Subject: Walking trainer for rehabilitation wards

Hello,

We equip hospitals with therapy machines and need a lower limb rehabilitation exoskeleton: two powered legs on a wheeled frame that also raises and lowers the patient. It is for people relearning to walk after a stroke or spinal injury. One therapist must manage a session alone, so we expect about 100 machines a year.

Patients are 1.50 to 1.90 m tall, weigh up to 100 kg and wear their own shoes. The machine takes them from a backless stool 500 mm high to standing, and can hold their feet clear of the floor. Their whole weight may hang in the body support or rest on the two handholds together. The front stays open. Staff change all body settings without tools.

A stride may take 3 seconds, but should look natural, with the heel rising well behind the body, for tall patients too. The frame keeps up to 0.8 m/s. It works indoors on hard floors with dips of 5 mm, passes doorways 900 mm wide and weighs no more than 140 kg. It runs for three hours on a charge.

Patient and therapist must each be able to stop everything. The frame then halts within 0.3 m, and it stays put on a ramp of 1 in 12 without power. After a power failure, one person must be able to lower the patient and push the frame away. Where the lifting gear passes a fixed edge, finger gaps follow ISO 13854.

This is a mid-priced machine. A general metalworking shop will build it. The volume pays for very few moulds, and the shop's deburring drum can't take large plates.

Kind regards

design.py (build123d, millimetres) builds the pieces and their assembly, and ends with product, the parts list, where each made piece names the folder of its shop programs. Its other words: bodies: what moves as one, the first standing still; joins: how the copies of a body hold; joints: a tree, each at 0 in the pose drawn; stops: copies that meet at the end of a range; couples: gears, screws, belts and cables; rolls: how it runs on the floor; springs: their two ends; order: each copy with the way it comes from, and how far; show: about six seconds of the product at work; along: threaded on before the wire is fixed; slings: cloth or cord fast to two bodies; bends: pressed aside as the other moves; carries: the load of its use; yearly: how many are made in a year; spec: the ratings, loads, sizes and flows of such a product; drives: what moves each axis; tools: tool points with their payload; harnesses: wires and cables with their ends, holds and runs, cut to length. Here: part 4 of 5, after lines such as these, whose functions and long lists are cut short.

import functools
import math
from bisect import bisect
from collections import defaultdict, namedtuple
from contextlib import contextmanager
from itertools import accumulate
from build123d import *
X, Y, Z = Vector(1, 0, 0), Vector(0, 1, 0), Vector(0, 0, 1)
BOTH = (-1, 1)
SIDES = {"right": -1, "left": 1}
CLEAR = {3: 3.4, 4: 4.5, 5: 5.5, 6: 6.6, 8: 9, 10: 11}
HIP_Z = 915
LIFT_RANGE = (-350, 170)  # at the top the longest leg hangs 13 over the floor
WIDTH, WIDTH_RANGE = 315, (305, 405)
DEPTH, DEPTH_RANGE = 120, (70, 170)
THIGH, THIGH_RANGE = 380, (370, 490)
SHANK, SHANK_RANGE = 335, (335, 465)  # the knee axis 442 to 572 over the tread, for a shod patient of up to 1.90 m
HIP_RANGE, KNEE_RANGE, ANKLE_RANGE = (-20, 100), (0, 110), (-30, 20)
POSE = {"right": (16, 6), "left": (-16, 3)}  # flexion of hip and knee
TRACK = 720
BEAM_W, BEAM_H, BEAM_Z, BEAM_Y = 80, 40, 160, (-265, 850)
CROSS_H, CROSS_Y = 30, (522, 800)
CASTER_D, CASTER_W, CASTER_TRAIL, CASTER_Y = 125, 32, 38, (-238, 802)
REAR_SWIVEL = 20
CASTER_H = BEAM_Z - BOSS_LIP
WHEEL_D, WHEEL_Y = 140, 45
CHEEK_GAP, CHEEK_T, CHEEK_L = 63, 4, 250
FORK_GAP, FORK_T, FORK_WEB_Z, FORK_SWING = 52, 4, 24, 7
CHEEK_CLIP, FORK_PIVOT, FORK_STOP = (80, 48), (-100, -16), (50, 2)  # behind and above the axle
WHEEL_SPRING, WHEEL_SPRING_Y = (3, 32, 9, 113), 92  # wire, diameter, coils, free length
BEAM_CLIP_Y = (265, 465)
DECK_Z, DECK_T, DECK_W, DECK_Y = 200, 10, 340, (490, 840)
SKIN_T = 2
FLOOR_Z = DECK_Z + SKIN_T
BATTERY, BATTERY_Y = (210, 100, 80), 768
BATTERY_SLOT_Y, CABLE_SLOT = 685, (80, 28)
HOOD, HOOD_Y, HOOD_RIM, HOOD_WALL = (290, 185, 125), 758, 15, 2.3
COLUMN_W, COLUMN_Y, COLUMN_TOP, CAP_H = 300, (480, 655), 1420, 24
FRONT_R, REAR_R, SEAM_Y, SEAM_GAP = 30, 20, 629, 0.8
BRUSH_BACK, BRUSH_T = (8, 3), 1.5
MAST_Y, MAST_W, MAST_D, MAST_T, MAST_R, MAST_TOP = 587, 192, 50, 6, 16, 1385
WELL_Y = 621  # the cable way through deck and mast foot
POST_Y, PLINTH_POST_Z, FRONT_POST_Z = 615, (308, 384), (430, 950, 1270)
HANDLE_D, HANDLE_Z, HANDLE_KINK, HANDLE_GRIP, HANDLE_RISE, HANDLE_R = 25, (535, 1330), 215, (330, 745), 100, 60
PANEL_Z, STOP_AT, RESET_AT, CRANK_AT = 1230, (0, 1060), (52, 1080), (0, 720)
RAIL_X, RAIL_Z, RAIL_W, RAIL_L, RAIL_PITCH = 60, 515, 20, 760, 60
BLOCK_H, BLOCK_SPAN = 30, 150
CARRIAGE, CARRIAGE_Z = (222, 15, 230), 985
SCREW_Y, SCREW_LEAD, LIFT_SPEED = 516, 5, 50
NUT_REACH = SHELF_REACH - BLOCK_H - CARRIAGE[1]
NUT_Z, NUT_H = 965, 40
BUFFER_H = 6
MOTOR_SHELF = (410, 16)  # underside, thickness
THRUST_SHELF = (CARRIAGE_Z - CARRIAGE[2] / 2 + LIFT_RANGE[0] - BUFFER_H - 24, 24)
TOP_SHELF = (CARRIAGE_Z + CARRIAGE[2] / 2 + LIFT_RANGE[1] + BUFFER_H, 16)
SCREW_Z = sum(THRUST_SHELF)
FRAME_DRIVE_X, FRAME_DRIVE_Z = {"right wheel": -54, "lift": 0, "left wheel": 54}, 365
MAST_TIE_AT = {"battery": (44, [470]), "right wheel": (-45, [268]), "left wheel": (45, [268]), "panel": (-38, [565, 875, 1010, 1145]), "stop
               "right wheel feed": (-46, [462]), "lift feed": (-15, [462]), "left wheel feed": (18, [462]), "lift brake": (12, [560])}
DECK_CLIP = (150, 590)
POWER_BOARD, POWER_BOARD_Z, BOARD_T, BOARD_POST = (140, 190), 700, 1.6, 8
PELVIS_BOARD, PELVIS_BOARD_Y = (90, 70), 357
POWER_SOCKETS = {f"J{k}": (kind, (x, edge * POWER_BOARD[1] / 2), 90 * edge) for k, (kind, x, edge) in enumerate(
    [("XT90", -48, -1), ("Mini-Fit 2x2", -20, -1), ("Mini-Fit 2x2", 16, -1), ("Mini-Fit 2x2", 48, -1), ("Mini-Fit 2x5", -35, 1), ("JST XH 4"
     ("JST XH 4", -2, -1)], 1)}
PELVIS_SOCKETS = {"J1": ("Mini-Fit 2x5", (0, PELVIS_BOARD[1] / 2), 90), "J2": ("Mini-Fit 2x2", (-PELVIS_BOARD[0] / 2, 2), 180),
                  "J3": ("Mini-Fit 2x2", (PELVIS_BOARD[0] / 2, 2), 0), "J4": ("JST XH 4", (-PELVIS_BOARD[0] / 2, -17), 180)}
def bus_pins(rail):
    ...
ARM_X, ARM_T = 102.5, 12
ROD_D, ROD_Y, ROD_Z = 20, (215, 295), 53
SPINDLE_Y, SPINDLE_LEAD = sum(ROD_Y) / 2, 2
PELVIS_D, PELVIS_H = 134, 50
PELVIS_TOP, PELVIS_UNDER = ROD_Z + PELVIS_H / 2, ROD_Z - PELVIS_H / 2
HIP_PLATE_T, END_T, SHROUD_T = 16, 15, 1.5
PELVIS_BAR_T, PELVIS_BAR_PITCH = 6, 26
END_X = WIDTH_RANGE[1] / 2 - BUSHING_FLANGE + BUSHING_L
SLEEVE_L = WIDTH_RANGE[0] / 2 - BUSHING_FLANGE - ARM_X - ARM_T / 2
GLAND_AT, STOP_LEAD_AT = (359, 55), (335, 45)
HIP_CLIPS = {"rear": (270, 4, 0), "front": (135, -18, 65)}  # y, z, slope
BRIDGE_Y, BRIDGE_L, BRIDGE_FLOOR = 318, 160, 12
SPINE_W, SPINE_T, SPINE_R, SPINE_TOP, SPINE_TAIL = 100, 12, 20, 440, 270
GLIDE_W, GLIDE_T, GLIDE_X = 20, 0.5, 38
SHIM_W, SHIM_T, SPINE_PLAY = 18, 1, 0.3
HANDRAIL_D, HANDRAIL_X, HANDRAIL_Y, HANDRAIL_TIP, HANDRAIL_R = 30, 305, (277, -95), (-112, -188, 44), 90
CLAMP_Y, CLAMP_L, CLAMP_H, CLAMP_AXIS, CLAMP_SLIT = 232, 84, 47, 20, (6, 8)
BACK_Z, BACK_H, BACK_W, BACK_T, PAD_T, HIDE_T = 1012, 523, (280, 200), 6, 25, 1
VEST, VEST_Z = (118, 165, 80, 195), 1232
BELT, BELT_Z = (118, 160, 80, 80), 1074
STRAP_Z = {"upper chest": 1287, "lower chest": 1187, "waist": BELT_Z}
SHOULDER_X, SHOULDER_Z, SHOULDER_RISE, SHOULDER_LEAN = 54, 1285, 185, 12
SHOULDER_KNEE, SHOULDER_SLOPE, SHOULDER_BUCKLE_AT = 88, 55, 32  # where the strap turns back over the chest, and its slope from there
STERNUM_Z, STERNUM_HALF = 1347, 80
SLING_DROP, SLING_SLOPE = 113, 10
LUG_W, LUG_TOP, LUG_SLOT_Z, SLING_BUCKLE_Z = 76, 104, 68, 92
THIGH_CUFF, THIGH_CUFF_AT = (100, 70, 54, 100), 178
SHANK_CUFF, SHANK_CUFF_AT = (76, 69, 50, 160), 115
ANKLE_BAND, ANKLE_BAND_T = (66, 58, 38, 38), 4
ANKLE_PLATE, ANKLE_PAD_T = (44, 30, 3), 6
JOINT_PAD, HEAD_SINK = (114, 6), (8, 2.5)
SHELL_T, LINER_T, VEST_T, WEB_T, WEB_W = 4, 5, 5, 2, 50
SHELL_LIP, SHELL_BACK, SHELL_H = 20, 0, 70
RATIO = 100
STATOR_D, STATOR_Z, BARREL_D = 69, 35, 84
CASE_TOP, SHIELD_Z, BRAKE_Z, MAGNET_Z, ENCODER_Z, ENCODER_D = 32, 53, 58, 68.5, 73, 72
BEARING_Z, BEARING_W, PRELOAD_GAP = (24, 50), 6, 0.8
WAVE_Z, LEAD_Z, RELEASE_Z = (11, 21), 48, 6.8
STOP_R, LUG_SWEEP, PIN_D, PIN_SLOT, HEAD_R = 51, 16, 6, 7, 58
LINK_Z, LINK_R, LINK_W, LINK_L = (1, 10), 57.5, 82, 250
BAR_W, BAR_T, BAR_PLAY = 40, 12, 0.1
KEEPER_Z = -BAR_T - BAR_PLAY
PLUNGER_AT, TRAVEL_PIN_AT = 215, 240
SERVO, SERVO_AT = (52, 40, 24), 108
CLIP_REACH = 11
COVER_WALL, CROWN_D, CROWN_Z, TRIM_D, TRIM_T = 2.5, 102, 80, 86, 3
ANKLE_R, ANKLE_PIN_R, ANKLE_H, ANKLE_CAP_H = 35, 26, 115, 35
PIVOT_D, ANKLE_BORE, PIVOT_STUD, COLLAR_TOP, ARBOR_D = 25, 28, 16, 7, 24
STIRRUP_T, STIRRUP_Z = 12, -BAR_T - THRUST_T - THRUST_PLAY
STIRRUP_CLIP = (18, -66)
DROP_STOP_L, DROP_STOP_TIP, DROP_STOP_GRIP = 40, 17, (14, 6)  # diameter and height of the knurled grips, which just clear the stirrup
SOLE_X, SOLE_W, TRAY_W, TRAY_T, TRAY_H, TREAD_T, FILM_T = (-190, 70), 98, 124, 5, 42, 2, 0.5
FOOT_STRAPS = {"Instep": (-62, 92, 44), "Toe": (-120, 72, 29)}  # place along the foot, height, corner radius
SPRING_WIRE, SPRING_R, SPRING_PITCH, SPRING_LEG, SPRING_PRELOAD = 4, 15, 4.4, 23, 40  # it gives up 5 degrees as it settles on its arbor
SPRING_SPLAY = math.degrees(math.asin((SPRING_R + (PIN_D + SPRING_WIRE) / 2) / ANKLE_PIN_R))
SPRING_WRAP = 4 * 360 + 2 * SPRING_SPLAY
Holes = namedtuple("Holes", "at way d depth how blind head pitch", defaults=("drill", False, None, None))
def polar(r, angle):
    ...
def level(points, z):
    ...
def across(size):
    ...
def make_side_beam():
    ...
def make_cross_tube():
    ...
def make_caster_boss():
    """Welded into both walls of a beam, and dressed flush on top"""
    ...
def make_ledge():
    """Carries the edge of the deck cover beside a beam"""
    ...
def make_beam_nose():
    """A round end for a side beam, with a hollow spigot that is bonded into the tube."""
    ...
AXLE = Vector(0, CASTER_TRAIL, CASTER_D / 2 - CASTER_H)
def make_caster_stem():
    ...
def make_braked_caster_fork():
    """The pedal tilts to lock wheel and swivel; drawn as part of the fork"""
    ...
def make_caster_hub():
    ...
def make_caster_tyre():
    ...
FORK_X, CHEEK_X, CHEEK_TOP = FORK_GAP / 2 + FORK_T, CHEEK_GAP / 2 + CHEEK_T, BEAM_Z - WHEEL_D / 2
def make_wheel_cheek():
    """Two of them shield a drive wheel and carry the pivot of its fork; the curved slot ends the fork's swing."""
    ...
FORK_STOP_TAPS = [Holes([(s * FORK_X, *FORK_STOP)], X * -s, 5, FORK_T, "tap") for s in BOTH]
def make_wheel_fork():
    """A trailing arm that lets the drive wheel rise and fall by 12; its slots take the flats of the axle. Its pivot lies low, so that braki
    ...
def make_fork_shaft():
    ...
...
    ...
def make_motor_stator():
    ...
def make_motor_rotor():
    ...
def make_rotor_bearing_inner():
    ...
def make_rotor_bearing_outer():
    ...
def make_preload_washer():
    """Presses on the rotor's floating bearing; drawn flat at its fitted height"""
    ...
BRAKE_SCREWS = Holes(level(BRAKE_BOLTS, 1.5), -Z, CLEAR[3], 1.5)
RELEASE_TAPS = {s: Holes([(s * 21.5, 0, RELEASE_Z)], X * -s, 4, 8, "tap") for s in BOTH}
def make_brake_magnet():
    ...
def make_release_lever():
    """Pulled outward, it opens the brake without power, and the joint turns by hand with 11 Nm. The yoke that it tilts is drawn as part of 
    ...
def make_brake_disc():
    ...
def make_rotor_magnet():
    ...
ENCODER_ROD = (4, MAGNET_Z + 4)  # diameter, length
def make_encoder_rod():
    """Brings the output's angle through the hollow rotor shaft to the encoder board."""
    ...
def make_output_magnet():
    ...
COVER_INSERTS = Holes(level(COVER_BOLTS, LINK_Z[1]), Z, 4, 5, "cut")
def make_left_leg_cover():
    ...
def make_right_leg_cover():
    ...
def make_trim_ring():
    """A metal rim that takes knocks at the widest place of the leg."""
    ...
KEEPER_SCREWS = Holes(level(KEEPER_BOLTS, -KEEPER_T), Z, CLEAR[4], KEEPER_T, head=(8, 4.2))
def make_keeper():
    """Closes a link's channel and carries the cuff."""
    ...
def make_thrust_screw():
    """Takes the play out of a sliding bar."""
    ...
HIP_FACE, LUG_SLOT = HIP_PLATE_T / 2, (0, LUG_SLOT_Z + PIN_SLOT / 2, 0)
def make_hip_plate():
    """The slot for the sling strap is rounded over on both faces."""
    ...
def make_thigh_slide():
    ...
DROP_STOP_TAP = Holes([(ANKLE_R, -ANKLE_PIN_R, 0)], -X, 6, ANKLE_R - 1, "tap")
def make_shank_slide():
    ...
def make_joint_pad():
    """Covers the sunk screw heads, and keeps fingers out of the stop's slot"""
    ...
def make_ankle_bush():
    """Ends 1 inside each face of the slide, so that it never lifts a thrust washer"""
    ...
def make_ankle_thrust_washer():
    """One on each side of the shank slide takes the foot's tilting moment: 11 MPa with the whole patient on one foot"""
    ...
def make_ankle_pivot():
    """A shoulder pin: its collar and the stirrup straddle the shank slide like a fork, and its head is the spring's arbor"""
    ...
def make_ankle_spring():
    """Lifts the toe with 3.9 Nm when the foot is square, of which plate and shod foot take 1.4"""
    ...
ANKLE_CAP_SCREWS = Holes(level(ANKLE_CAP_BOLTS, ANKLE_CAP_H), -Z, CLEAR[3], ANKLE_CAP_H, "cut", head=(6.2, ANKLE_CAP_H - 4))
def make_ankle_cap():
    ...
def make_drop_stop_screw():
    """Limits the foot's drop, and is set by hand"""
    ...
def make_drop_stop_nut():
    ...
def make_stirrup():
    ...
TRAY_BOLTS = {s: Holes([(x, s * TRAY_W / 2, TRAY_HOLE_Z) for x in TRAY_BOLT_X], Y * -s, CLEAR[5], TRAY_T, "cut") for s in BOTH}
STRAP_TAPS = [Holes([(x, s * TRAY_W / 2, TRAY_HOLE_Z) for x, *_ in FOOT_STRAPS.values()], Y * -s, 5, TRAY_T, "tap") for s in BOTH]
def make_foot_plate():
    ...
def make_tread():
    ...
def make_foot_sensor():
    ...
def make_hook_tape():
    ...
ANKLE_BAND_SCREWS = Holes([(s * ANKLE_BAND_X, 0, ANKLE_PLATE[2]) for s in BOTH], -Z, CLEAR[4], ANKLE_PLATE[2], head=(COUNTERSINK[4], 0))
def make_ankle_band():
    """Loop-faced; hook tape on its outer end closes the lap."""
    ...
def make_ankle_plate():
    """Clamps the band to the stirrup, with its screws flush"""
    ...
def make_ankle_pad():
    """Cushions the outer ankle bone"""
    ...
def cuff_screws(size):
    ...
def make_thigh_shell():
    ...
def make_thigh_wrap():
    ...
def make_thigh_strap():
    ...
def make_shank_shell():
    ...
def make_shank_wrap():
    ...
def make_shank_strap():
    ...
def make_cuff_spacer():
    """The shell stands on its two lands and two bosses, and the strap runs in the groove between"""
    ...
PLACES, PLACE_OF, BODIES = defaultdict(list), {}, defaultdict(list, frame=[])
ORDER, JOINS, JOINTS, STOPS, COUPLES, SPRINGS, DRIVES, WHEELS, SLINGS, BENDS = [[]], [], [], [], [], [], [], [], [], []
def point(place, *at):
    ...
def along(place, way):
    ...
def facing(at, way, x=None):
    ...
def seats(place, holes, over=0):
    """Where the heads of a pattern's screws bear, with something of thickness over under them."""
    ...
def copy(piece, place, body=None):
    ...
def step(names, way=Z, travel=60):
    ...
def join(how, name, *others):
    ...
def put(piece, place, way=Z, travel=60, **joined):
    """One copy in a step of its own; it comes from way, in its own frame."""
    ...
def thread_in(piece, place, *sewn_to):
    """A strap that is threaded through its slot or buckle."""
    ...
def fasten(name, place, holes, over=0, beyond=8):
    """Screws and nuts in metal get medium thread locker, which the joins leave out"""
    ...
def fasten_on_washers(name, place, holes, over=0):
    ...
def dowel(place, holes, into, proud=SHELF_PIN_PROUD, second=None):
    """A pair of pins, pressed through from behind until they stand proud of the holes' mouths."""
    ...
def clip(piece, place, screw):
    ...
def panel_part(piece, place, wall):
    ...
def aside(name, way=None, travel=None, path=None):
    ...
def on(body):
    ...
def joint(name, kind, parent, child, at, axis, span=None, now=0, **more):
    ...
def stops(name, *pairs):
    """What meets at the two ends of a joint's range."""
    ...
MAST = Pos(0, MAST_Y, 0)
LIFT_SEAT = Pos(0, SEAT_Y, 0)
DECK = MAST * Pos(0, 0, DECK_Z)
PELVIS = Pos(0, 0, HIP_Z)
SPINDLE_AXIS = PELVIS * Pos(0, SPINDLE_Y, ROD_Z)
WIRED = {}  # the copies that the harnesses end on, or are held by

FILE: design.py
def fit_drive_wheel(side, s):
    axle, arm = Pos(s * TRACK / 2, WHEEL_Y, WHEEL_D / 2), f"{side} wheel fork"
    low, high = axle * Pos(0, WHEEL_SPRING_Y, FORK_WEB_Z), axle * facing((0, WHEEL_SPRING_Y, CHEEK_TOP), -Z)
    put(make_spring_seat, high, Z, 20)
    fasten("Cap screw M5x14", high, SEAT_SCREW)
    with on(arm):
        with aside(arm, -Z, 130):
            fork = put(make_wheel_fork, axle)
            for t in BOTH:
                put(make_fork_bush, axle * facing((t * FORK_X, *FORK_PIVOT), X * t), Z, 10, press=fork)
            step([copy(make_fork_shaft, axle * facing((0, *FORK_PIVOT), X), "frame")], X, 70)
            motor = step([copy(make_hub_motor_stator, axle * Rot(0, 0, 90 - 90 * s)), copy(make_hub_motor_wheel, axle, f"{side} drive wheel")], -Z, 100)
            for t in BOTH:
                put("Nut M12", axle * facing((t * FORK_X, 0, 0), X * t), Z, 14 + RELEASE_WING[0])
            put(make_spring_seat, low)
            fasten("Cap screw M5x14", low, SEAT_SCREW)
            spring = put(make_wheel_spring, low)
        stop, _ = (fasten("Cap screw M5x6", axle, holes)[0] for holes in FORK_STOP_TAPS)
    for t in BOTH:
        put("Button screw M6x14", axle * facing((t * CHEEK_X, *FORK_PIVOT), X * t), Z, 20)
    joint(f"{side} suspension", "hinge", "frame", arm, point(axle, 0, *FORK_PIVOT), X, (-FORK_SWING, FORK_SWING))  # down into a hollow, up over a ridge
    stops(f"{side} suspension", (stop, f"Wheel cheek-{2 + s}"))
    SPRINGS.append({"copy": spring, "from": [arm, point(low)], "to": ["frame", point(high)]})
    joint(f"{side} wheel", "hinge", arm, f"{side} drive wheel", point(axle), X)
    DRIVES.append({"joint": f"{side} wheel", "by": motor, "rated": 5, "peak": 12, "speed": 660, "brake": True})
    WHEELS.append([f"{side} wheel", motor[1]])
    WIRED[f"{side} wheel motor"] = motor[0]
    WIRED[f"{side} wheel clip"] = clip(make_cable_clip, axle * facing((-s * CHEEK_X, *CHEEK_CLIP), X * -s, Y * -s), "Button screw M4x6")
    for name, y in zip(("beam", "rear beam"), BEAM_CLIP_Y):
        WIRED[f"{side} {name} clip"] = clip(make_cable_clip, facing((s * TRACK / 2, y, BEAM_Z), -Z, Y * -s), "Button screw M4x6")
    WIRED[f"{side} deck clip"] = clip(make_cable_clip, facing((s * DECK_CLIP[0], DECK_CLIP[1], DECK_Z - DECK_T), -Z, polar(1, -s * 10)), "Button screw M4x8")


def fit_base():
    tubes = step([copy(make_cross_tube, Pos(0, y, BEAM_Z + CROSS_H / 2)) for y in CROSS_Y])
    beams = {}
    for s in BOTH:  # MAG fillet welds
        beams[s] = put(make_side_beam, Pos(s * TRACK / 2, 0, BEAM_Z + BEAM_H / 2), X * s, weld=tubes)
        for y in CASTER_Y:
            put(make_caster_boss, Pos(s * TRACK / 2, y, BEAM_Z), -Z, weld=beams[s])
        for x in across(CHEEK_GAP + CHEEK_T):
            put(make_wheel_cheek, Pos(s * TRACK / 2 + x, WHEEL_Y, WHEEL_D / 2), -Z, 20, weld=beams[s])
        put(make_ledge, Pos(s * (TRACK - BEAM_W - DECK_T) / 2, 0, DECK_Z - DECK_T / 2), weld=[beams[s], *tubes])
    deck = put(make_deck, DECK, weld=tubes)
    for y in (WELL_Y, BATTERY_SLOT_Y):
        put(make_deck_grommet, Pos(0, y, DECK_Z - DECK_T), -Z, 20, glue=deck)
    for side, s in SIDES.items():
        for y, turn in zip(BEAM_Y, (180, 0)):
            put(make_beam_nose, Pos(s * TRACK / 2, y, BEAM_Z + BEAM_H / 2) * Rot(0, 0, turn), Y, glue=beams[s])
        for end, y, turn in zip(("front", "rear"), CASTER_Y, (0, REAR_SWIVEL)):
            name, place = f"{side} {end}", Pos(s * TRACK / 2, y, CASTER_H) * Rot(0, 0, turn)
            axle = place * Pos(AXLE)
            *_, tyre = step([copy(make_caster_stem, place), copy(make_braked_caster_fork, place, f"{name} fork"),
                             copy(make_caster_hub, axle, f"{name} wheel"), copy(make_caster_tyre, axle, f"{name} wheel")], -Z, 30)
            joint(f"{name} swivel", "hinge", "frame", f"{name} fork", point(place, 0, 0, -12), Z)
            joint(f"{name} caster", "hinge", f"{name} fork", f"{name} wheel", point(axle), along(axle, X))
            WHEELS.append([f"{name} caster", tyre])
        fit_drive_wheel(side, s)
    put(make_deck_cover, DECK, Z, 120)
    fasten("Button screw M4x10", DECK, APRON_HOLES._replace(at=level(APRON_SCREWS, SKIN_T)))
    place = Pos(0, BATTERY_Y, DECK_Z)
    put(make_battery, place)
    fasten("Cap screw M5x12", place, BATTERY_HOLES)


def fit_lift():
    def at(z):
        return Pos(0, SCREW_Y, z)

    coupling = at(MOTOR_SHELF[0] + COUPLING_Z)
    with aside("mast", Z, 60):
        foot = put(make_mast_foot, DECK)
        mast = put(make_mast, MAST, weld=foot)  # MAG fillet weld all round
    fasten_on_washers("Cap screw M10x20", DECK, FOOT_HOLES)
    dowel(MAST, RAIL_PINS, mast, proud=3)
    for s in BOTH:
        place = LIFT_SEAT * Pos(s * RAIL_X, 0, RAIL_Z)
        put(make_guide_rail, place, -Y)
        fasten("Cap screw M5x14", place, RAIL_HOLES)
    with aside("lift motor", -Y, 100):
        motor = step([copy(make_lift_motor, at(MOTOR_SHELF[0])), copy(make_lift_motor_shaft, at(MOTOR_SHELF[0]), "lift screw")])
        put(make_motor_shelf, at(MOTOR_SHELF[0]))
        fasten("Cap screw M5x25", at(MOTOR_SHELF[0]), MOTOR_SCREWS)
        with on("lift screw"):
            put(make_motor_key, coupling, X, 10)
            put(make_coupling, coupling)
    dowel(MAST, SHELF_PINS[0], mast, second=make_diamond_pin)
    fasten("Cap screw M8x20", MAST, SHELF_BOLTS[0])
    buffer_y = NUT_REACH + CARRIAGE[1] / 2
    with aside("ball screw", Z, 40):
        seat = put(make_thrust_shelf, at(THRUST_SHELF[0]))
        step([copy(make_thrust_bearing_inner, at(SCREW_Z), "lift screw"), copy(make_thrust_bearing_outer, at(SCREW_Z))])
        put(make_bearing_retainer, at(SCREW_Z))
        fasten("Button screw M4x10", at(SCREW_Z), RETAINER_HOLES)
        low = put(f"Buffer 12x{BUFFER_H}", at(SCREW_Z) * facing((0, buffer_y, 0), -Z), -Z, glue=seat)
        with on("lift screw"):
            with aside("screw with top bearing", Z, 70):  # pressed on while the screw's lower end stands free; the nut bracket passes over it later
                screw, nut, _ = step([copy(make_ball_screw, at(SCREW_Z)), *(copy(piece, at(NUT_Z), "carriage") for piece in (make_ball_nut, make_safety_nut))])
                inner, _ = step([copy(make_top_bearing_inner, at(SCREW_Z + SCREW_L)), copy(make_top_bearing_outer, at(SCREW_Z + SCREW_L), "frame")], Z, 140)
                join("press", inner, screw)
            put(make_screw_lock_nut, at(SCREW_Z - 15.9), -Z)
            put(make_screw_key, coupling, X, 10)
    step([copy("Set screw M5x6", coupling * facing((floor + size + 6, 0, z), X), "lift screw") for size, floor, z in (MOTOR_KEY, SCREW_KEY)], X, 20)
    dowel(MAST, SHELF_PINS[1], mast, second=make_diamond_pin)
    fasten("Cap screw M8x20", MAST, SHELF_BOLTS[1])
    with on("carriage"):
        with aside("carriage", Z, 560):
            place = LIFT_SEAT * Pos(0, -BLOCK_H, CARRIAGE_Z)
            plate = put(make_carriage_plate, place)
            step([copy(make_guide_block, LIFT_SEAT * Pos(x, 0, CARRIAGE_Z + z)) for x, z in BLOCK_PLACES], Y)
            fasten("Cap screw M5x20", place, BLOCK_SCREWS)
            put(make_nut_bracket, at(NUT_Z), -Y)
            dowel(place, BRACKET_PINS, plate, second=make_diamond_pin)
            fasten("Cap screw M8x30", place, BRACKET_SCREWS)
            step([copy(make_carriage_arm, PELVIS * Pos(s * ARM_X, 0, 0)) for s in BOTH], -Y)
            fasten("Cap screw M6x30", place, ARM_SCREWS)
        fasten("Cap screw M6x30", at(NUT_Z), SAFETY_NUT_HOLES, beyond=90)
    with aside("top shelf", Z, 140):
        seat = put(make_top_shelf, at(TOP_SHELF[0]))
        high = put(f"Buffer 12x{BUFFER_H}", at(TOP_SHELF[0]) * Pos(0, buffer_y, 0), -Z, glue=seat)
    dowel(MAST, SHELF_PINS[2], mast, second=make_diamond_pin)
    fasten("Cap screw M8x20", MAST, SHELF_BOLTS[2])
    put(make_coupling_guard, at(MOTOR_SHELF[0]), -Y, 70)
    for holes in GUARD_TAPS:
        fasten("Button screw M4x8", at(MOTOR_SHELF[0]), holes, SHROUD_T)
    step([copy(make_limit_sensor, p) for p in seats(MAST, LIMIT_TAPS)], Y)
    joint("lift", "slide", "frame", "carriage", (RAIL_X, MAST_Y - 10, CARRIAGE_Z), Z, LIFT_RANGE)
    joint("lift screw", "hinge", "frame", "lift screw", point(at(SCREW_Z)), Z)
    stops("lift", (plate, low), (plate, high))
    COUPLES.append({"follows": "lift screw", "drive": "lift", "ratio": -360 / SCREW_LEAD, "between": [screw, nut], "unit": True})
    DRIVES.append({"joint": "lift", "by": motor, "rated": 3300, "peak": 6000, "speed": LIFT_SPEED, "brake": True})


def fit_column():
    for name, x in FRAME_DRIVE_X.items():
        place = MAST * facing((x, MAST_T, FRAME_DRIVE_Z), Y, X)
        WIRED[f"{name} drive"] = put(make_servo_drive, place)
        fasten("Cap screw M3x25", place, SERVO_HOLES)
    fasten(f"Spacer M3x{BOARD_POST}", MAST, POWER_TAPS)
    place = MAST * facing((0, MAST_T + BOARD_POST, POWER_BOARD_Z), Y, -X)
    put(make_power_board, place)
    fasten("Button screw M3x6", place, POWER_HOLES)
    WIRED["trunk clip"] = clip(make_trunk_clip, MAST * facing(TRUNK_TAP.at[0], X, Z), "Button screw M4x8")
    for s, bolts, posts in zip(BOTH, HANDLE_BOLTS, SIDE_POSTS):
        place = Pos(s * HANDLE_X, POST_Y, sum(HANDLE_Z) / 2) * Rot(0, 90 - 90 * s, 0)
        with aside(f"handle {s + 2}", X * s, 60):
            tube = put(make_rear_handle, place)
            for end in (HANDLE_PATH[0], HANDLE_PATH[-1]):
                put(make_handle_plug, place * facing(end, X), -Z, weld=tube)  # TIG
                put(make_handle_collar, place * facing(end, X) * Pos(0, 0, COLUMN_W / 2 + SEAM_GAP - HANDLE_X), -Z, 70, glue=tube)  # after coating
        fasten("Cap screw M10x20", MAST, Holes([Vector(p) + bolts.way * MAST_T for p in bolts.at], -bolts.way, bolts.d, MAST_T))
        fasten(f"Spacer M4x{(COLUMN_W - MAST_W) // 2 - SKIN_T}", MAST, posts)
    fasten(f"Spacer M4x{BACK_Y - SKIN_T - MAST_T}", MAST, REAR_POSTS)
    with aside("plinth", -Y, 200):
        plinth = put(make_column_plinth, MAST)
        put(make_column_skirt, MAST * Pos(0, 0, FLOOR_Z), -Y, 160, glue=plinth)
    for holes in PLINTH_SCREWS:
        fasten("Button screw M4x10", MAST, holes)


def close_column():
    with aside("column front", path=[[0, -32, 0], [0, 0, 1150]]):
        front = put(make_column_front, MAST)
        for k, x in enumerate((-ARM_X, ARM_X), 1):
            for turn in (0, 180):
                brush = put(make_slot_brush, Pos(x, COLUMN_Y[0] + SKIN_T + BRUSH_BACK[1] / 2, 0) * Rot(0, 0, turn), Y.rotate(Axis.Z, turn), 20, glue=front)
                BENDS.append([brush, f"Carriage arm-{k}"])
    for holes in (*FRONT_SCREWS, TONGUE_SCREWS):
        fasten("Button screw M4x10", MAST, holes)
    with aside("column back", Y, 45):
        put(make_column_back, MAST)
        put(make_panel_computer, MAST * facing((0, BACK_Y, PANEL_Z), Y, -X))
        fasten("Button screw M4x8", MAST, PANEL_SCREWS)
        for piece, seat in zip((make_helper_stop_button, make_reset_button), seats(MAST, REAR_PORTS)):
            panel_part(piece, seat, SKIN_T)
        place = MAST * Pos(CRANK_AT[0], BACK_Y + CRANK_OFF, CRANK_AT[1])
        holder = put(make_crank_clip, place, Y, 20)
        fasten("Button screw M4x8", MAST, CRANK_CLIP_SCREWS)
    fasten("Button screw M4x10", MAST, REAR_SCREWS)
    put(make_lowering_crank, place, Y, 20, clamp=holder)
    place = MAST * Pos(0, 0, EAVES_Z)
    with aside("column cap", Z, 40):
        cap = put(make_column_cap, place)
        for holes in CAP_INSERTS:
            join("press", cap, *fasten("Insert M4x6", place, holes))  # knurled and melted in
        put(make_crank_port_plug, seats(place, CRANK_PORT)[0], Z, 15, press=cap)
    for holes in CAP_SCREWS:
        fasten("Button screw M4x8", MAST, holes)
    place = Pos(0, HOOD_Y, FLOOR_Z)
    with aside("battery hood", Z, 140):
        put(make_battery_hood, place)
        for piece, seat in zip((make_main_switch, make_charge_socket), seats(place, HOOD_PORTS)):
            panel_part(piece, seat, HOOD_WALL)
    fasten("Button screw M4x12", place, HOOD_HOLES)


def hip_frame(s):
    """On the hip axis, at the outer face of the hip plate: z outward, y up."""
    return facing((s * (WIDTH / 2 + HIP_PLATE_T), 0, HIP_Z), X * s, Y * s)


def plate_at(frame, s, z):
    """A plate whose middle lies at z of a leg's frame; on the right it is turned over."""
    return frame * Pos(0, 0, z) * Rot(0, 90 - 90 * s, 0)


def fit_pelvis():
    place = PELVIS * Pos(0, BRIDGE_Y, PELVIS_TOP)
    with aside("bridge", Z, 60):
        put(make_bridge, place)
        fasten(f"Spacer M3x{BOARD_POST}", place, BRIDGE_POSTS)
        board = PELVIS * facing((0, PELVIS_BOARD_Y, PELVIS_TOP - BOARD_POST), -Z, -X)
        put(make_pelvis_board, board)
        fasten("Button screw M3x6", board, PELVIS_HOLES)
    fasten("Cap screw M6x25", place, BRIDGE_SCREWS)
    step([copy(make_guide_rod, PELVIS * facing((0, y, ROD_Z), X)) for y in ROD_Y], X, 420)
    screw, = step([copy(make_width_screw, SPINDLE_AXIS * facing((0, 0, 0), X, -Z), "width screw")], X, 420)
    turns = [(w - WIDTH) / 2 / SPINDLE_LEAD * 360 for w in WIDTH_RANGE]
    joint("width", "hinge", "carriage", "width screw", point(SPINDLE_AXIS), X, turns)
    for side, s in SIDES.items():
        outward, arm_face = X * s, s * (ARM_X + ARM_T / 2)
        WIRED[f"{side} gland"] = put(make_cable_gland, PELVIS * facing((arm_face, *GLAND_AT), outward), Z, 20)
        for y in ROD_Y:
            place = PELVIS * facing((arm_face, y, ROD_Z), outward, -Z)
            sleeve = put(make_stop_sleeve, place, Z, 180)
            put("Set screw M5x6", place * facing(((ROD_D - 0.02) / 2 + 6, 0, SLEEVE_L / 2), X), Z, 10)
        with on(f"{side} hip plate"), aside(f"{side} hip plate", outward, 180):
            place = plate_at(hip_frame(s), s, -HIP_FACE)
            WIRED[f"{side} hip plate"] = put(make_hip_plate, place)
            for y in ROD_Y:
                seat = PELVIS * facing((s * WIDTH / 2, y, ROD_Z), outward, Y)
                bushing = put(make_linear_bushing, seat, -Z, 80)
                fasten("Cap screw M5x16", seat, BUSHING_HOLES)
            seat = SPINDLE_AXIS * facing((s * WIDTH / 2, 0, 0), outward, Y)
            nut = put(make_width_nut, seat, -Z)
            fasten("Cap screw M4x16", seat, WIDTH_NUT_HOLES)
            for which, (y, z, slope) in HIP_CLIPS.items():
                WIRED[f"{side} {which} clip"] = clip(make_cable_clip, hip_frame(s) * Pos(s * y, z, 0) * Rot(0, 0, s * slope), "Button screw M4x10")
        place = SPINDLE_AXIS * Pos(s * (END_X + END_T / 2), 0, 0)
        with aside(f"{side} end plate", outward, 60):
            end = put(make_end_plate, place)
            put(make_width_screw_bush, SPINDLE_AXIS * facing((s * END_X, 0, 0), outward), -Z, press=end)
            if s > 0:
                put(make_width_screw_bush, SPINDLE_AXIS * facing((END_X + END_T, 0, 0), -X), -Z, press=end)
        fasten("Button screw M8x30", place * Rot(0, 0, 90 - 90 * s), END_SCREWS)
        WIRED[f"{side} pelvis cover"] = put(make_left_pelvis_cover if s > 0 else make_right_pelvis_cover, place)
        fasten("Button screw M4x8", place, END_TAP, SHROUD_T)
        joint(f"{side} width", "slide", "carriage", f"{side} hip plate", point(PELVIS, s * WIDTH / 2, ROD_Y[0], ROD_Z), outward, [w / 2 for w in WIDTH_RANGE], WIDTH / 2)
        COUPLES.append({"follows": f"{side} width", "drive": "width", "ratio": SPINDLE_LEAD / 360, "between": [nut, screw], "unit": True})
    stops("width", (bushing, sleeve), (bushing, end))
    place = SPINDLE_AXIS * Pos(0, -PELVIS_D / 2, 0)
    bar = put(make_pelvis_bar, place, -Y, 40)
    fasten("Button screw M6x14", place, PELVIS_BAR_SCREWS)
    put(make_sacral_pad, place * Pos(0, -PELVIS_BAR_T, 0), -Y, 20, glue=bar)
    with on("width screw"):
        place = SPINDLE_AXIS * facing((HANDWHEEL_X, 0, 0), X, -Z)
        put(make_handwheel, place)
        put("Set screw M4x6", place * facing((9, 0, 7), X), Z, 10)


def handrail_frames(s):
    """The rear end of a handrail, and its tip with z pointing out of the tube."""
    place = PELVIS * Pos(s * HANDRAIL_X, HANDRAIL_Y[0], PELVIS_TOP + SHROUD_T + CLAMP_AXIS)
    _, bend, tip = handrail_path(s)
    return place, place * facing(tip, tip - bend)


def fit_handrails():
    for side, s in SIDES.items():
        place, tip = handrail_frames(s)
        seat = place * Pos(0, CLAMP_Y - HANDRAIL_Y[0], 0) * Rot(0, 0, 90 - 90 * s)
        clamp = put(make_handrail_clamp, seat)
        fasten("Cap screw M6x30", seat, CLAMP_SCREWS)
        with aside(f"{side} handrail", -Y, 110):
            tube = put(make_left_handrail if s > 0 else make_right_handrail, place)
            put(make_handrail_cap, place * facing((0, 0, 0), Y), glue=tube)
            put(make_hand_grip, tip, Z, 130, glue=tube)
            put(make_button_seat if s > 0 else make_handrail_plug, tip, glue=tube)
            if s > 0:
                put(make_patient_stop_button, tip * Pos(0, 0, 4))
        put(make_reach_pin, seats(seat, REACH_PIN_TAPS)[s > 0], Z, 25)
        put(make_star_knob, seats(seat, KNOB_HOLE)[0], Z, 40)
        join("clamp", clamp, tube)
    place = SPINDLE_AXIS * Pos(0, 0, -PELVIS_H / 2)
    put(make_belly_cover, place, -Z)
    fasten("Button screw M4x8", place, BELLY_SCREWS)


BACKREST = Pos(0, BACK_PLATE_Y, BACK_Z)


def fit_strap(place, front, strap, buckle, billet, under, way, travel):
    """Two halves, each sewn to its own side of the band under them."""
    half = put(strap, place, way, travel, sew=under)
    put(buckle, place * facing((-front - WEB_T, 0, 0), -X, Z), Z, 20, sew=half)
    thread_in(billet, place * Rot(180, 0, 0), under)

def fit_backrest():
    def trunk(z):
        return Pos(0, DEPTH - VEST[0], z) * Rot(0, 0, 90)

    place = PELVIS * Pos(0, BRIDGE_Y, PELVIS_TOP + BRIDGE_FLOOR)
    for s in BOTH:
        put(make_glide_strip, place * Pos(s * GLIDE_X, 0, 0), Z, 20, glue="Bridge-1")
    with on("backrest"):
        spine = put(make_spine, BACKREST)
        stop, = fasten("Cap screw M4x8", BACKREST, SPINE_STOP)
    step([copy(make_spine_shim, PELVIS * Pos(s * GIB_BOLT_X, BRIDGE_Y, PELVIS_TOP + BRIDGE_H)) for s in BOTH], Z, 20)
    place = PELVIS * Pos(0, BRIDGE_Y, PELVIS_TOP + BRIDGE_H + SHIM_T)
    with aside("spine keeper", Z, 60):
        keeper = put(make_spine_keeper, place)
        for s in BOTH:
            put(make_glide_strip, place * Pos(s * GLIDE_X, 0, -GLIDE_T), -Z, 20, glue=keeper)
    fasten("Cap screw M6x20", place, GIB_SCREWS)
    seat, = seats(place, GIB_TAP)
    guide, pin = step([copy(make_back_plunger_body, seat), copy(make_back_plunger_pin, seat, "depth pin")], Z, 20)
    joint("depth pin", "slide", "carriage", "depth pin", point(seat), Z, (0, PLUNGER_STROKE), holds_by=[guide, pin])
    joint("depth", "slide", "carriage", "backrest", point(place, 0, 0, -SPINE_T / 2), Y, DEPTH_RANGE, DEPTH, after={"depth pin": PLUNGER_STROKE}, holds_by=[pin, spine])
    stops("depth", (stop, keeper))
    with on("backrest"), aside("backrest", -Y, 40):
        plate = put(make_back_plate, BACKREST)
        foam = put(make_back_foam, BACKREST, -Y, glue=plate)
        with aside("vest", -Y, 40):
            hide = put(make_back_upholstery, BACKREST)
            vest = put(make_vest, trunk(VEST_Z), -X, sew=hide)
            belt = put(make_waist_belt, trunk(BELT_Z), -X, sew=hide)
            billets = {}
            for s in BOTH:
                place = Pos(s * SHOULDER_X, DEPTH - VEST[0], SHOULDER_Z) * Rot(0, s * SHOULDER_LEAN, 0)
                strap = put(make_shoulder_strap, place, sew=vest)
                put(make_narrow_buckle, place * Pos(0, *on_chest(SHOULDER_BUCKLE_AT, BUCKLE_RISE)) * Rot(SHOULDER_SLOPE, 0, 0), Z, 20, sew=strap)
                billets[s] = thread_in(make_shoulder_billet, place, vest)
        join("glue", hide, plate, foam)
        for name in ("lower chest", "upper chest"):
            fit_strap(trunk(STRAP_Z[name]), VEST[0], make_chest_strap, make_buckle, make_chest_billet, vest, Z, 380)
        fit_strap(trunk(STRAP_Z["waist"]), BELT[0], make_waist_strap, make_cuff_buckle, make_waist_billet, belt, -Z, 100)
        place = trunk(STERNUM_Z) * Pos(VEST_T - VEST[0], 0, 0)
        strap = put(make_sternum_strap, place, -X, 20, sew=billets[-1])
        put(make_narrow_buckle, place * facing((-WEB_T, 0, 0), -X, Z), Z, 20, sew=strap)
        thread_in(make_sternum_billet, place, billets[1])
        for x, z in STRAP_ANCHORS:
            place = BACKREST * Pos(x, WEB_T, z)
            put(make_strap_clamp, place, Y, 20)
            fasten("Button screw M5x10", place, ANCHOR_SCREWS)
    with on("backrest"):
        fasten("Button screw M5x18", BACKREST, BACK_SCREWS)


def fit_drive(name, s, frame, parent, child):
    """Builds a joint drive on the bench, screws it to the plate of the link before, and gives its link and travel pin."""
    rotor = f"{name} rotor"

    def bearing(z):
        place = frame * Pos(0, 0, z)
        return step([copy(make_rotor_bearing_inner, place, rotor), copy(make_rotor_bearing_outer, place)], along(frame, Z), 40)

    with on(child), aside(f"{name} drive", along(frame, Z), 30):
        housing = put(make_motor_housing, frame)
        front, outer = bearing(BEARING_Z[0])
        join("glue", outer, housing)  # retaining compound
        stator = put(make_motor_stator, frame, glue=housing)
        put(make_lead_grommet, frame * facing((0, -BARREL_D / 2, LEAD_Z), -Y), Z, 15, press=housing)  # oversize rubber, drawn as fitted
        with on(rotor), aside(rotor, along(frame, Z), 60):
            shaft = put(make_rotor_shaft, frame)
            magnets = put(make_motor_rotor, frame, glue=shaft)
        rear, _ = bearing(BEARING_Z[1])
        join("press", shaft, front, rear)
        put(make_preload_washer, frame * Pos(0, 0, BEARING_Z[1] + BEARING_W), Z, 20)
        put(make_end_shield, frame, Z, 40)
        fasten("Cap screw M3x10", frame, SHIELD_SCREWS)
        place = frame * Pos(0, 0, BRAKE_Z)
        brake, lining = step([copy(make_brake_magnet, place), copy(make_brake_disc, place, rotor)], along(frame, Z), 20)
        join("glue", lining, shaft)
        fasten("Button screw M3x8", place, BRAKE_SCREWS)
        with on(rotor):
            put(make_rotor_magnet, frame * Pos(0, 0, MAGNET_Z), glue=shaft)
            wave = put(make_wave_generator, frame, -Z, press=shaft)
        flexspline, _ = step([copy(make_flexspline, frame), copy(make_circular_spline, parent[1], parent[0])], along(frame, -Z), 30)
        with aside(f"{name} link", along(frame, -Z), 30):
            link = put(make_drive_link, frame)
            put(make_output_seal, frame * Pos(0, 0, 2), -Z, press=link)  # rim and lip press; drawn as fitted
            travel_pin = put(f"Dowel {PIN_D}x16", frame * Pos(0, -TRAVEL_PIN_AT, -6), -Z, press=link)
        fasten("Cap screw M4x30", frame, CASE_SCREWS)
        with on(parent[0]), aside(f"{name} output", along(frame, -Z), 90):
            flange = put(make_output_flange, parent[1])
            stem = put(make_encoder_rod, parent[1] * Pos(0, 0, MAGNET_Z - ENCODER_ROD[1]), glue=flange)
            put(make_output_magnet, parent[1] * Pos(0, 0, MAGNET_Z), glue=stem)
        fasten(f"Spacer M3x{ENCODER_Z - BRAKE_Z}", frame, ENCODER_POSTS)
        place = frame * facing((0, 0, ENCODER_Z + BOARD_T), -Z, -X)
        WIRED[f"{name} encoder"] = put(make_encoder_board, place, -Z)
        fasten("Button screw M3x6", frame, ENCODER_POSTS, ENCODER_Z + BOARD_T - BRAKE_Z)
        place = frame * Pos(0, -SERVO_AT, LINK_Z[1])
        WIRED[f"{name} drive"] = put(make_servo_drive, place)
        fasten("Cap screw M3x25", place, SERVO_HOLES)
        for k, piece in enumerate((make_cable_clip, make_cable_clip if "hip" in name else make_lead_clip)):
            WIRED[f"{name} clip {k}"] = clip(piece, frame * link_clip(k, s), "Button screw M4x8")
    with on(parent[0]):
        fasten(f"Button screw M4x{25 if parent[3] == BAR_T else 30}", parent[1], FLANGE_HOLES, parent[3] - HEAD_SINK[1])
        put(make_joint_pad, parent[1] * facing((0, 0, -parent[3]), -Z), Z, 20, glue=parent[2])
    WIRED.update({f"{name} stator": stator, f"{name} brake": brake, f"{name} link": link})
    joint(rotor, "hinge", child, rotor, point(frame, 0, 0, STATOR_Z), -X if "hip" in name else X)
    COUPLES.append({"follows": rotor, "drive": name, "ratio": -RATIO - 1, "between": [wave, flexspline], "unit": True})
    DRIVES.append({"joint": name, "by": [stator, magnets], "rated": 47, "peak": 91, "speed": 178, "brake": True})
    return link, travel_pin


def fit_slide(side, limb, frame, piece, length, lengths, travel_pin):
    """Lays the sliding bar of a thigh or shank into its link, and closes the channel. Its length is set with the leg lifted and hanging straight."""
    name, s = f"{side} {limb}", SIDES[side]
    freed = {"lift": LIFT_RANGE[1], f"{side} hip": -POSE[side][0], f"{side} knee": -POSE[side][1], f"{name} pin": PLUNGER_STROKE}
    with on(f"{name} slide"):
        bar = put(piece, plate_at(frame * Pos(0, -length, 0), s, -BAR_T / 2), Z * -s, 20)
    with on(name):
        place = frame * Pos(0, 0, KEEPER_Z)
        put(make_keeper, place, -Z, 20)
        fasten("Cap screw M4x12", place, KEEPER_SCREWS)
        seat, = seats(frame, PLUNGER_TAPS[-s])
        guide, pin = step([copy(make_leg_plunger_body, seat), copy(make_leg_plunger_pin, seat, f"{name} pin")], along(seat, Z), 25)
        put(make_thrust_screw, seats(frame, PLUNGER_TAPS[s])[0], Z, 15)
    joint(f"{name} pin", "slide", name, f"{name} pin", point(seat), along(seat, Z), (0, PLUNGER_STROKE), holds_by=[guide, pin])
    joint(f"{name} length", "slide", name, f"{name} slide", point(frame, 0, -PLUNGER_AT, -BAR_T / 2), along(frame, -Y), lengths, length,
          after=freed, holds_by=[pin, bar])
    stops(f"{name} length", (travel_pin, bar))
    return bar


def fit_foot(side, s, ankle, bar):
    slide, foot = f"{side} shank slide", f"{side} foot"
    with on(slide):
        put(make_ankle_bush, ankle * Pos(0, 0, -BAR_T / 2), -Z, 20, press=bar)
        put(f"Hardened dowel {PIN_D}x40", ankle * Pos(0, ANKLE_PIN_R, 2.5 - BAR_T), Z, 20, press=bar)
        seat, = seats(PLACE_OF[bar], DROP_STOP_TAP)
        with aside(f"{side} drop stop", along(seat, Z), 25):
            put(make_drop_stop_screw, seat * Pos(0, 0, DROP_STOP_TIP + DROP_STOP_L - ANKLE_R))
            put(make_drop_stop_nut, seat, -Z, 25)
        for z, way in ((0, Z), (-BAR_T, -Z)):  # bonded by their steel backs
            put(make_ankle_thrust_washer, ankle * facing((0, 0, z), way), Z, 30, glue=bar)
    inner = STIRRUP_Z - STIRRUP_T
    sole = ankle * facing((0, -ANKLE_H, inner - TRAY_W / 2), Y, X * s)
    with on(foot):
        with aside(foot, along(ankle, -Z), 42):
            plate = put(make_foot_plate, sole)
            stirrup = put(make_stirrup, plate_at(ankle, s, STIRRUP_Z - STIRRUP_T / 2), Z * s)
            fasten("Button screw M5x12", sole, Holes([(x, y + s * TRAY_T, z) for x, y, z in TRAY_BOLTS[-s].at], Y * -s, CLEAR[5], TRAY_T))
            pin = put(f"Hardened dowel {PIN_D}x55", ankle * Pos(0, -ANKLE_PIN_R, inner + 1), press=stirrup)
            put(make_tread, sole * Pos(0, 0, -TREAD_T), -Z, glue=plate)
            film = WIRED[f"{side} foot sensor"] = put(make_foot_sensor, sole * Pos(0, 0, TRAY_T), glue=plate)
            put(make_tread, sole * Pos(0, 0, TRAY_T + FILM_T), glue=film)
            for title, (x, height, _) in FOOT_STRAPS.items():
                with aside(f"{side} {title.lower()} strap", along(sole, Z), 60):
                    strap = put(f"{title} strap", sole * Pos(x, 0, 0))
                    put(make_hook_tape, sole * Pos(x, 0, height), Z, 10, sew=strap)
                put(f"{title} flap", sole * Pos(x, 0, 0))
            for holes in STRAP_TAPS:
                fasten_on_washers("Button screw M5x8", sole, holes, WEB_T)
            WIRED[f"{side} foot clip"] = clip(make_lead_clip, ankle * Pos(s * STIRRUP_CLIP[0], STIRRUP_CLIP[1], STIRRUP_Z) * Rot(0, 0, -s * 148), "Button screw M4x8")
        put(make_ankle_pivot, ankle, Z, 55, glue=stirrup)  # screwed tight on its shoulder with thread locker
        place = cuff_frame(ankle, s, 0, inner - ANKLE_BAND[1])
        with aside(f"{side} ankle band", along(place, -Y), 10):
            cuff = put(make_ankle_band, place)
            put(make_hook_tape, place * facing((ANKLE_BAND_T - ANKLE_BAND[0], 0, 0), X, Z), X, 45, sew=cuff)
        seat = place * facing((0, ANKLE_BAND[1] - ANKLE_BAND_T, 0), -Y, X)
        clamp = put(make_ankle_plate, seat, Z, 20)
        fasten("Countersunk screw M4x16", seat, ANKLE_BAND_SCREWS)
        put(make_ankle_pad, seat * Pos(0, 0, ANKLE_PLATE[2]), Z, 20, glue=clamp)
    with on(slide):
        place = ankle * Pos(0, 0, COLLAR_TOP + SPRING_WIRE / 2 + 0.5) * Rot(0, 0, 90 + 90 * s - SPRING_SPLAY)
        spring = put(make_ankle_spring, place, Z, 20)
        tips = [point(place, SPRING_R, -SPRING_LEG, 0), point(place * Rot(0, 0, SPRING_WRAP), SPRING_R, SPRING_LEG, SPRING_PITCH * SPRING_WRAP / 360)][::s]
        SPRINGS.append({"copy": spring, "from": [slide, tips[0]], "to": [foot, tips[1]]})
        put(make_ankle_cap, ankle, Z, 100)
        fasten("Cap screw M3x10", ankle, ANKLE_CAP_SCREWS)
    joint(f"{side} ankle", "hinge", slide, foot, point(ankle, 0, 0, -BAR_T / 2), -X, ANKLE_RANGE)
    stops(f"{side} ankle", (pin, bar))


def cuff_frame(frame, s, down, z):
    return frame * facing((0, -down, z), Y * -s, X * s)


def fit_cuff(name, s, frame, size, down, shell, wrap, strap):
    place = cuff_frame(frame, s, down, CUFF_FACE - size[1])
    with on(name):
        with aside(f"{name} cuff", along(place, -X), 210):
            buckle = put(make_cuff_buckle, place * facing((SHELL_T - size[0] - WEB_T, 0, 0), -X, Z))
            strap = thread_in(strap, place, buckle)
            shell = put(shell, place, Z, SHELL_H)
            put(make_cuff_spacer, frame * Pos(0, -down, CUFF_FACE), Z, 10)
        fasten("Countersunk screw M5x16", place, cuff_screws(size))
        return put(wrap, place, Z * s, (size[3] + SHELL_H) / 2, glue=shell, sew=strap)


def fit_sling(side, s, thigh, wrap):
    place = thigh * facing((0, 0, CUFF_FACE - THIGH_CUFF[1]), Y, -X)
    with on(f"{side} thigh"):
        buckle = put(make_loop_buckle, place * Pos(-s * SLING_FRONT, 0, -SLING_DROP) * Rot(SLING_SLOPE, 0, 0) * facing((0, 0, 0), X * s, Z), Z, 20)
        sling = thread_in(make_left_seat_sling if s > 0 else make_right_seat_sling, place, buckle, wrap)
    with on(f"{side} hip plate"):
        strap = thread_in(make_sling_strap, PELVIS * Pos(s * WIDTH / 2, 0, 0) * Rot(0, 0, 90 - 90 * s), sling)
        seat = hip_frame(s) * Pos(0, SLING_BUCKLE_Z, 0)
        put(make_sling_buckle, seat, Z, 15)
        fasten("Button screw M5x20", seat, SLING_BUCKLE_SCREWS)
    SLINGS.append([strap, f"{side} hip plate", f"{side} thigh"])


def leg_frames(side):
    s, (hip, knee) = SIDES[side], POSE[side]
    thigh = hip_frame(s) * Rot(0, 0, -s * hip)
    shank = thigh * Pos(0, -THIGH, 0) * Rot(0, 0, s * knee)
    return thigh, shank, shank * Pos(0, -SHANK, 0)


def fit_leg(side):
    s, (thigh, shank, ankle) = SIDES[side], leg_frames(side)
    plate = WIRED[f"{side} hip plate"]
    link, travel = fit_drive(f"{side} hip", s, thigh, (f"{side} hip plate", hip_frame(s), plate, HIP_PLATE_T), f"{side} thigh")
    joint(f"{side} hip", "hinge", f"{side} hip plate", f"{side} thigh", point(thigh, 0, 0, 16), -X, HIP_RANGE, POSE[side][0])
    stops(f"{side} hip", (link, plate))
    bar = fit_slide(side, "thigh", thigh, make_thigh_slide, THIGH, THIGH_RANGE, travel)
    link, travel = fit_drive(f"{side} knee", s, shank, (f"{side} thigh slide", thigh * Pos(0, -THIGH, 0), bar, BAR_T), f"{side} shank")
    joint(f"{side} knee", "hinge", f"{side} thigh slide", f"{side} shank", point(shank, 0, 0, 16), X, KNEE_RANGE, POSE[side][1])
    stops(f"{side} knee", (link, bar))
    fit_foot(side, s, ankle, fit_slide(side, "shank", shank, make_shank_slide, SHANK, SHANK_RANGE, travel))


def dress_leg(side):
    s, (thigh, shank, _) = SIDES[side], leg_frames(side)
    for link, frame in ((f"{side} thigh", thigh), (f"{side} shank", shank)):
        with on(link):
            with aside(f"{link} cover", along(frame, Z), 90):
                cover = put(make_left_leg_cover if s > 0 else make_right_leg_cover, frame)
                join("press", cover, *fasten("Insert M3x4", frame, COVER_INSERTS))  # knurled and melted in
                put(make_trim_ring, frame * Pos(0, 0, CROWN_Z - TRIM_T), glue=cover)
            fasten("Cap screw M3x10", frame, COVER_SCREWS, beyond=50)
            put(make_release_lever, seats(frame * Pos(0, 0, BRAKE_Z), RELEASE_TAPS[s])[0], Z, 45)
    wrap = fit_cuff(f"{side} thigh", s, thigh, THIGH_CUFF, THIGH_CUFF_AT, make_thigh_shell, make_thigh_wrap, make_thigh_strap)
    fit_sling(side, s, thigh, wrap)
    fit_cuff(f"{side} shank", s, shank, SHANK_CUFF, SHANK_CUFF_AT, make_shank_shell, make_shank_wrap, make_shank_strap)


fit_base()
fit_lift()
fit_column()
with on("carriage"):
    fit_pelvis()
for leg in SIDES:
    fit_leg(leg)
for leg in SIDES:
    dress_leg(leg)
with on("carriage"):
    fit_handrails()
    fit_backrest()
close_column()


# ---------------------------------------------------------------- wiring

# +48V      battery (39 to 54.6 V), fused with 30 A at its outlet -> main switch -> power board; all motors at their rating take 29 A
# LOGIC     48 V, 2 A: panel computer, pelvis board, and the stop circuit. Both its channels pass both stop buttons; A switches the plus side of
#           its coils and B their ground side, so that a crushed cable blows the fuse. The pelvis board reads both, and calls a quick stop on the bus.
# DRIVES    48 V behind the DC relays K1 and K2, one on each channel, which hold themselves; without DRIVES all seven brakes close.
#           K4 and K5, one on each channel, drop with them. Either alone breaks the lift brake's lead, whatever its drive does, and puts 4.1 ohm across
#           the rail: that takes 98 W at the drives' least 20 V, more than the 73 W of a sinking patient.
#           The reset button precharges the rail and pulls K1 and K2 in, but only if their mirror contacts prove both open. A chopper holds the rail under 57 V.
# LIFT 7 A  lift drive: motor, encoder, two limit sensors, and by way of K4 and K5 the brake
# WHEEL_L, WHEEL_R 5 A   wheel drives: hub motor, its brake and its Hall sensors
# INHIBIT   third pin of the charge socket -> an input of the left wheel drive. The charger's plug bridges it to ground, and the controller then blocks all motion.
# LEG_L, LEG_R 12 A slow trunk cable -> pelvis board -> hip cable -> hip drive -> knee cable -> knee drive; both motors at their rating take 10.4 A
# Each joint's drive has its motor, brake and encoder board; the knee drives also read the foot sensors.
# Every drive's sensor port is 5 V, ground and five signals (SPI or Hall, set in its software); its input socket is 5 V, ground and a signal, twice.
# One CAN bus of twisted pairs joins drives, pelvis board and panel at 500 kbit/s, where stubs may be 5 m long.

HARNESSES = []
COLOURS = {"GND": "black", "CANH": "yellow", "CANL": "green", "U": "blue", "V": "green", "W": "yellow", "+48V": "red", "+5V": "red", "+3V3": "red",
           "LOGIC": "orange", "LEG_L": "red", "LEG_R": "brown", "LIFT": "red", "WHEEL_L": "red", "WHEEL_R": "red", "CHARGE": "red"}
SIGNAL_COLOURS = ("white", "brown", "green", "yellow", "grey", "violet", "blue")
PHASES, BRAKE_PINS, HALL_PINS = ["U", "V", "W"], ["BRAKE+", "BRAKE-"], ["+5V", "GND", "HALL_U", "HALL_V", "HALL_W"]
BUS_CABLE, SENSOR_CABLE = ("4x0.75 twisted-pair robot cable", CLIP_BORE["Cable clip"]), ("4x0.14 robot cable", CLIP_BORE["Lead clip"])
LEG_CABLE, STOP_CABLE = ("2x1.5+2x0.25 twisted-pair robot cable", CLIP_BORE["Cable clip"]), ("4x0.25 robot cable", CLIP_BORE["Lead clip"])
LEG_AMPS, MAIN_AMPS, SIGNAL_AMPS = 10.4, 29, 0.1
HEAVY_CONTACTS = {"amps": 13, "mm2": 1.5}  # Mini-Fit Plus high-current terminals


def terminal(name, by, at, out, row=X, **more):
    place = PLACE_OF[name]
    return {"on": name, "by": by, "at": point(place, *at), "out": along(place, out), "row": along(place, row), **more}


def drive_socket(name, socket):
    plug, x, z, edge, *_ = SERVO_SOCKETS[socket]
    return terminal(WIRED[f"{name} drive"], plug, (x, edge * SERVO[1] / 2, z), Y * edge, **({"keyed": "both bus sockets are wired alike"} if "bus" in socket else {}))


def battery_socket(plug):
    return terminal("Battery-1", plug, (BATTERY_SOCKETS[plug][0], -BATTERY[1] / 2, BATTERY_SOCKET_Z), -Y)


def on_board(name, ref):
    board, (_, _, heading) = f"{name} board-1", (POWER_SOCKETS if name == "Power" else PELVIS_SOCKETS)[ref]
    return {"board": board, "ref": ref, "out": along(PLACE_OF[board], polar(1, heading))}


def in_clip(name):
    clip_name = WIRED[name]
    place = PLACE_OF[clip_name]
    return {"by": clip_name, "at": point(place, 0, CLIP_REACH, CLIP_BORE[clip_name.rpartition("-")[0]] / 2 + 1.5), "along": along(place, X)}


def mast_ties(name, d):
    x, heights = MAST_TIE_AT[name]
    return {f"tie {k}": {"tie": "Mast-1", "at": [x, MAST_Y + MAST_T + d / 2 + 0.3, z], "along": list(Z)} for k, z in enumerate(heights, 1)}


def colour(net, pin):
    return COLOURS.get(net, SIGNAL_COLOURS[(pin - 1) % len(SIGNAL_COLOURS)])


def strands(a, b, nets, size, amps=SIGNAL_AMPS, skip=(0, 0)):
    return [[net, f"{a}.{pin + skip[0]}", f"{b}.{pin + skip[1]}", f"{size} {colour(net, pin)}", amps] for pin, net in enumerate(nets, 1)]


def cable(kind, a, b, nets, amps=(), sizes=()):
    """A pin whose net is None stays empty."""
    amps, sizes = [*amps, *[SIGNAL_AMPS] * len(nets)], sizes or [""] * len(nets)
    return {"kind": kind[0], "d": kind[1], "from": a, "to": b,
            "cores": [[net, str(pin), str(pin), f"{colour(net, pin)} {sizes[pin - 1]}".strip(), amps[pin - 1]] for pin, net in enumerate(nets, 1) if net]}


def bus_cable(a, b, rail, amps):
    return cable(BUS_CABLE, a, b, bus_pins(rail), (amps, SIGNAL_AMPS, amps))


def harness(name, after, ends, runs, holds=None, **conductors):
    HARNESSES.append({"name": name.capitalize(), "after": after, "ends": ends, "holds": holds or {}, "runs": runs, **conductors})


def drive_lead(name, socket, after, source, way, nets, size, amps=SIGNAL_AMPS, **plug):
    harness(f"{name} {socket} lead", after, {"unit": source, "drive": drive_socket(name, socket) | plug}, [{"via": ["unit", *way, "drive"], "cover": "twisted"}],
            wires=strands("unit", "drive", nets, size, amps))


def wire_base():
    screws = dict(by="screw", at=(0, -11, 5 - BARREL_L), out=-Y, pitch=6)
    inhibit = {"socket": terminal("Charge socket-1", "screw", (0, -11, 11 - BARREL_L), -Y), "drive": drive_socket("left wheel", "inputs") | {"keyed": "numbered sleeve"}}
    harness("battery lead", "Power board-1", {"pack": battery_socket("XT90"), "switch": terminal("Main switch-1", **screws), "board": on_board("Power", "J1"), **inhibit},
            [["pack", 55, "fork"], ["switch", 200, [-70, 697, 300], "fork"], ["socket", 220, [60, 700, 305], "fork"], ["tie 1", 135, [54, 606, 490], "drive"],
             {"via": ["fork", 436, [-10, BATTERY_SLOT_Y, 185], [-10, 650, 158], [-10, WELL_Y, 195], [25, 637, 340], [38, 629, 400], "tie 1", 125, "board"], "cover": "braid"}],
            {"fork": {"at": [-15, BATTERY_SLOT_Y - 4, 215], "along": list(-Z)}, **mast_ties("battery", 11)},
            wires=[["PACK", "pack.2", "switch.1", "6 mm2 silicone red", MAIN_AMPS], ["+48V", "switch.2", "board.2", "6 mm2 silicone red", MAIN_AMPS], ["GND", "pack.1", "board.1", "6 mm2 silicone black", MAIN_AMPS],
                   ["INHIBIT", "socket.1", "drive.3", "AWG26 silicone white", SIGNAL_AMPS]])
    harness("charging lead", "Power board-1", {"socket": terminal("Charge socket-1", **screws), "pack": battery_socket("XT30")},
            [{"via": ["socket", 160, [90, 688, 295], "pack"], "cover": "twisted"}], wires=strands("socket", "pack", ["GND", "CHARGE"], "AWG18 silicone", 4))
    for name, ref, rail, amps, tail in (("left wheel", "J2", "WHEEL_L", 2.5, 77), ("lift", "J3", "LIFT", 5, 69), ("right wheel", "J4", "WHEEL_R", 2.5, 78)):
        harness(f"{name} feed", "Power board-1", {"board": on_board("Power", ref) | {"keyed": "numbered sleeve"}, "drive": drive_socket(name, "bus a")},
                [["board", 152, "tie 1", tail, "drive"]], mast_ties(f"{name} feed", BUS_CABLE[1]), cables=[bus_cable("board", "drive", rail, amps)])
    for side, s in SIDES.items():
        name = f"{side} wheel"
        tie = mast_ties(name, BUS_CABLE[1])["tie 1"]
        ends = {"motor": terminal(WIRED[f"{name} motor"], "lead", (-AXLE_END, 0, 0), -X, Y * s), "strip": {"by": "strip", "at": list(Vector(tie["at"]) + Z * 12), "along": list(Z)},
                "phases": drive_socket(name, "motor"), "halls": drive_socket(name, "encoder") | {"keyed": "numbered sleeve"}, "brake": drive_socket(name, "brake") | {"keyed": "numbered sleeve"}}
        harness(f"{name} motor cable", "Power board-1", ends,
                [["motor", 150, [s * 280, WHEEL_Y + 5, 90], "fork", 160, "beam", 201, "rear beam", 295, [s * 300, 575, 150], "deck", 225, [s * 50, WELL_Y, 165], [s * 28, WELL_Y - 4, 200], "tie", 12, "strip"],
                 ["strip", 65, "phases"], ["strip", 75, "halls"], ["strip", 75, "brake"]],
                {"fork": in_clip(f"{name} clip"), "beam": in_clip(f"{side} beam clip"), "rear beam": in_clip(f"{side} rear beam clip"), "deck": in_clip(f"{side} deck clip"), "tie": tie},
                cables=[cable(("3x0.75+7x0.14 robot cable", BUS_CABLE[1]), "motor", "strip", PHASES + HALL_PINS + BRAKE_PINS, [4] * 3)],
                wires=strands("strip", "phases", PHASES, "0.75 mm2", 4) + strands("strip", "halls", HALL_PINS, "0.14 mm2", skip=(3, 0))
                + strands("strip", "brake", BRAKE_PINS, "0.14 mm2", skip=(8, 0)))
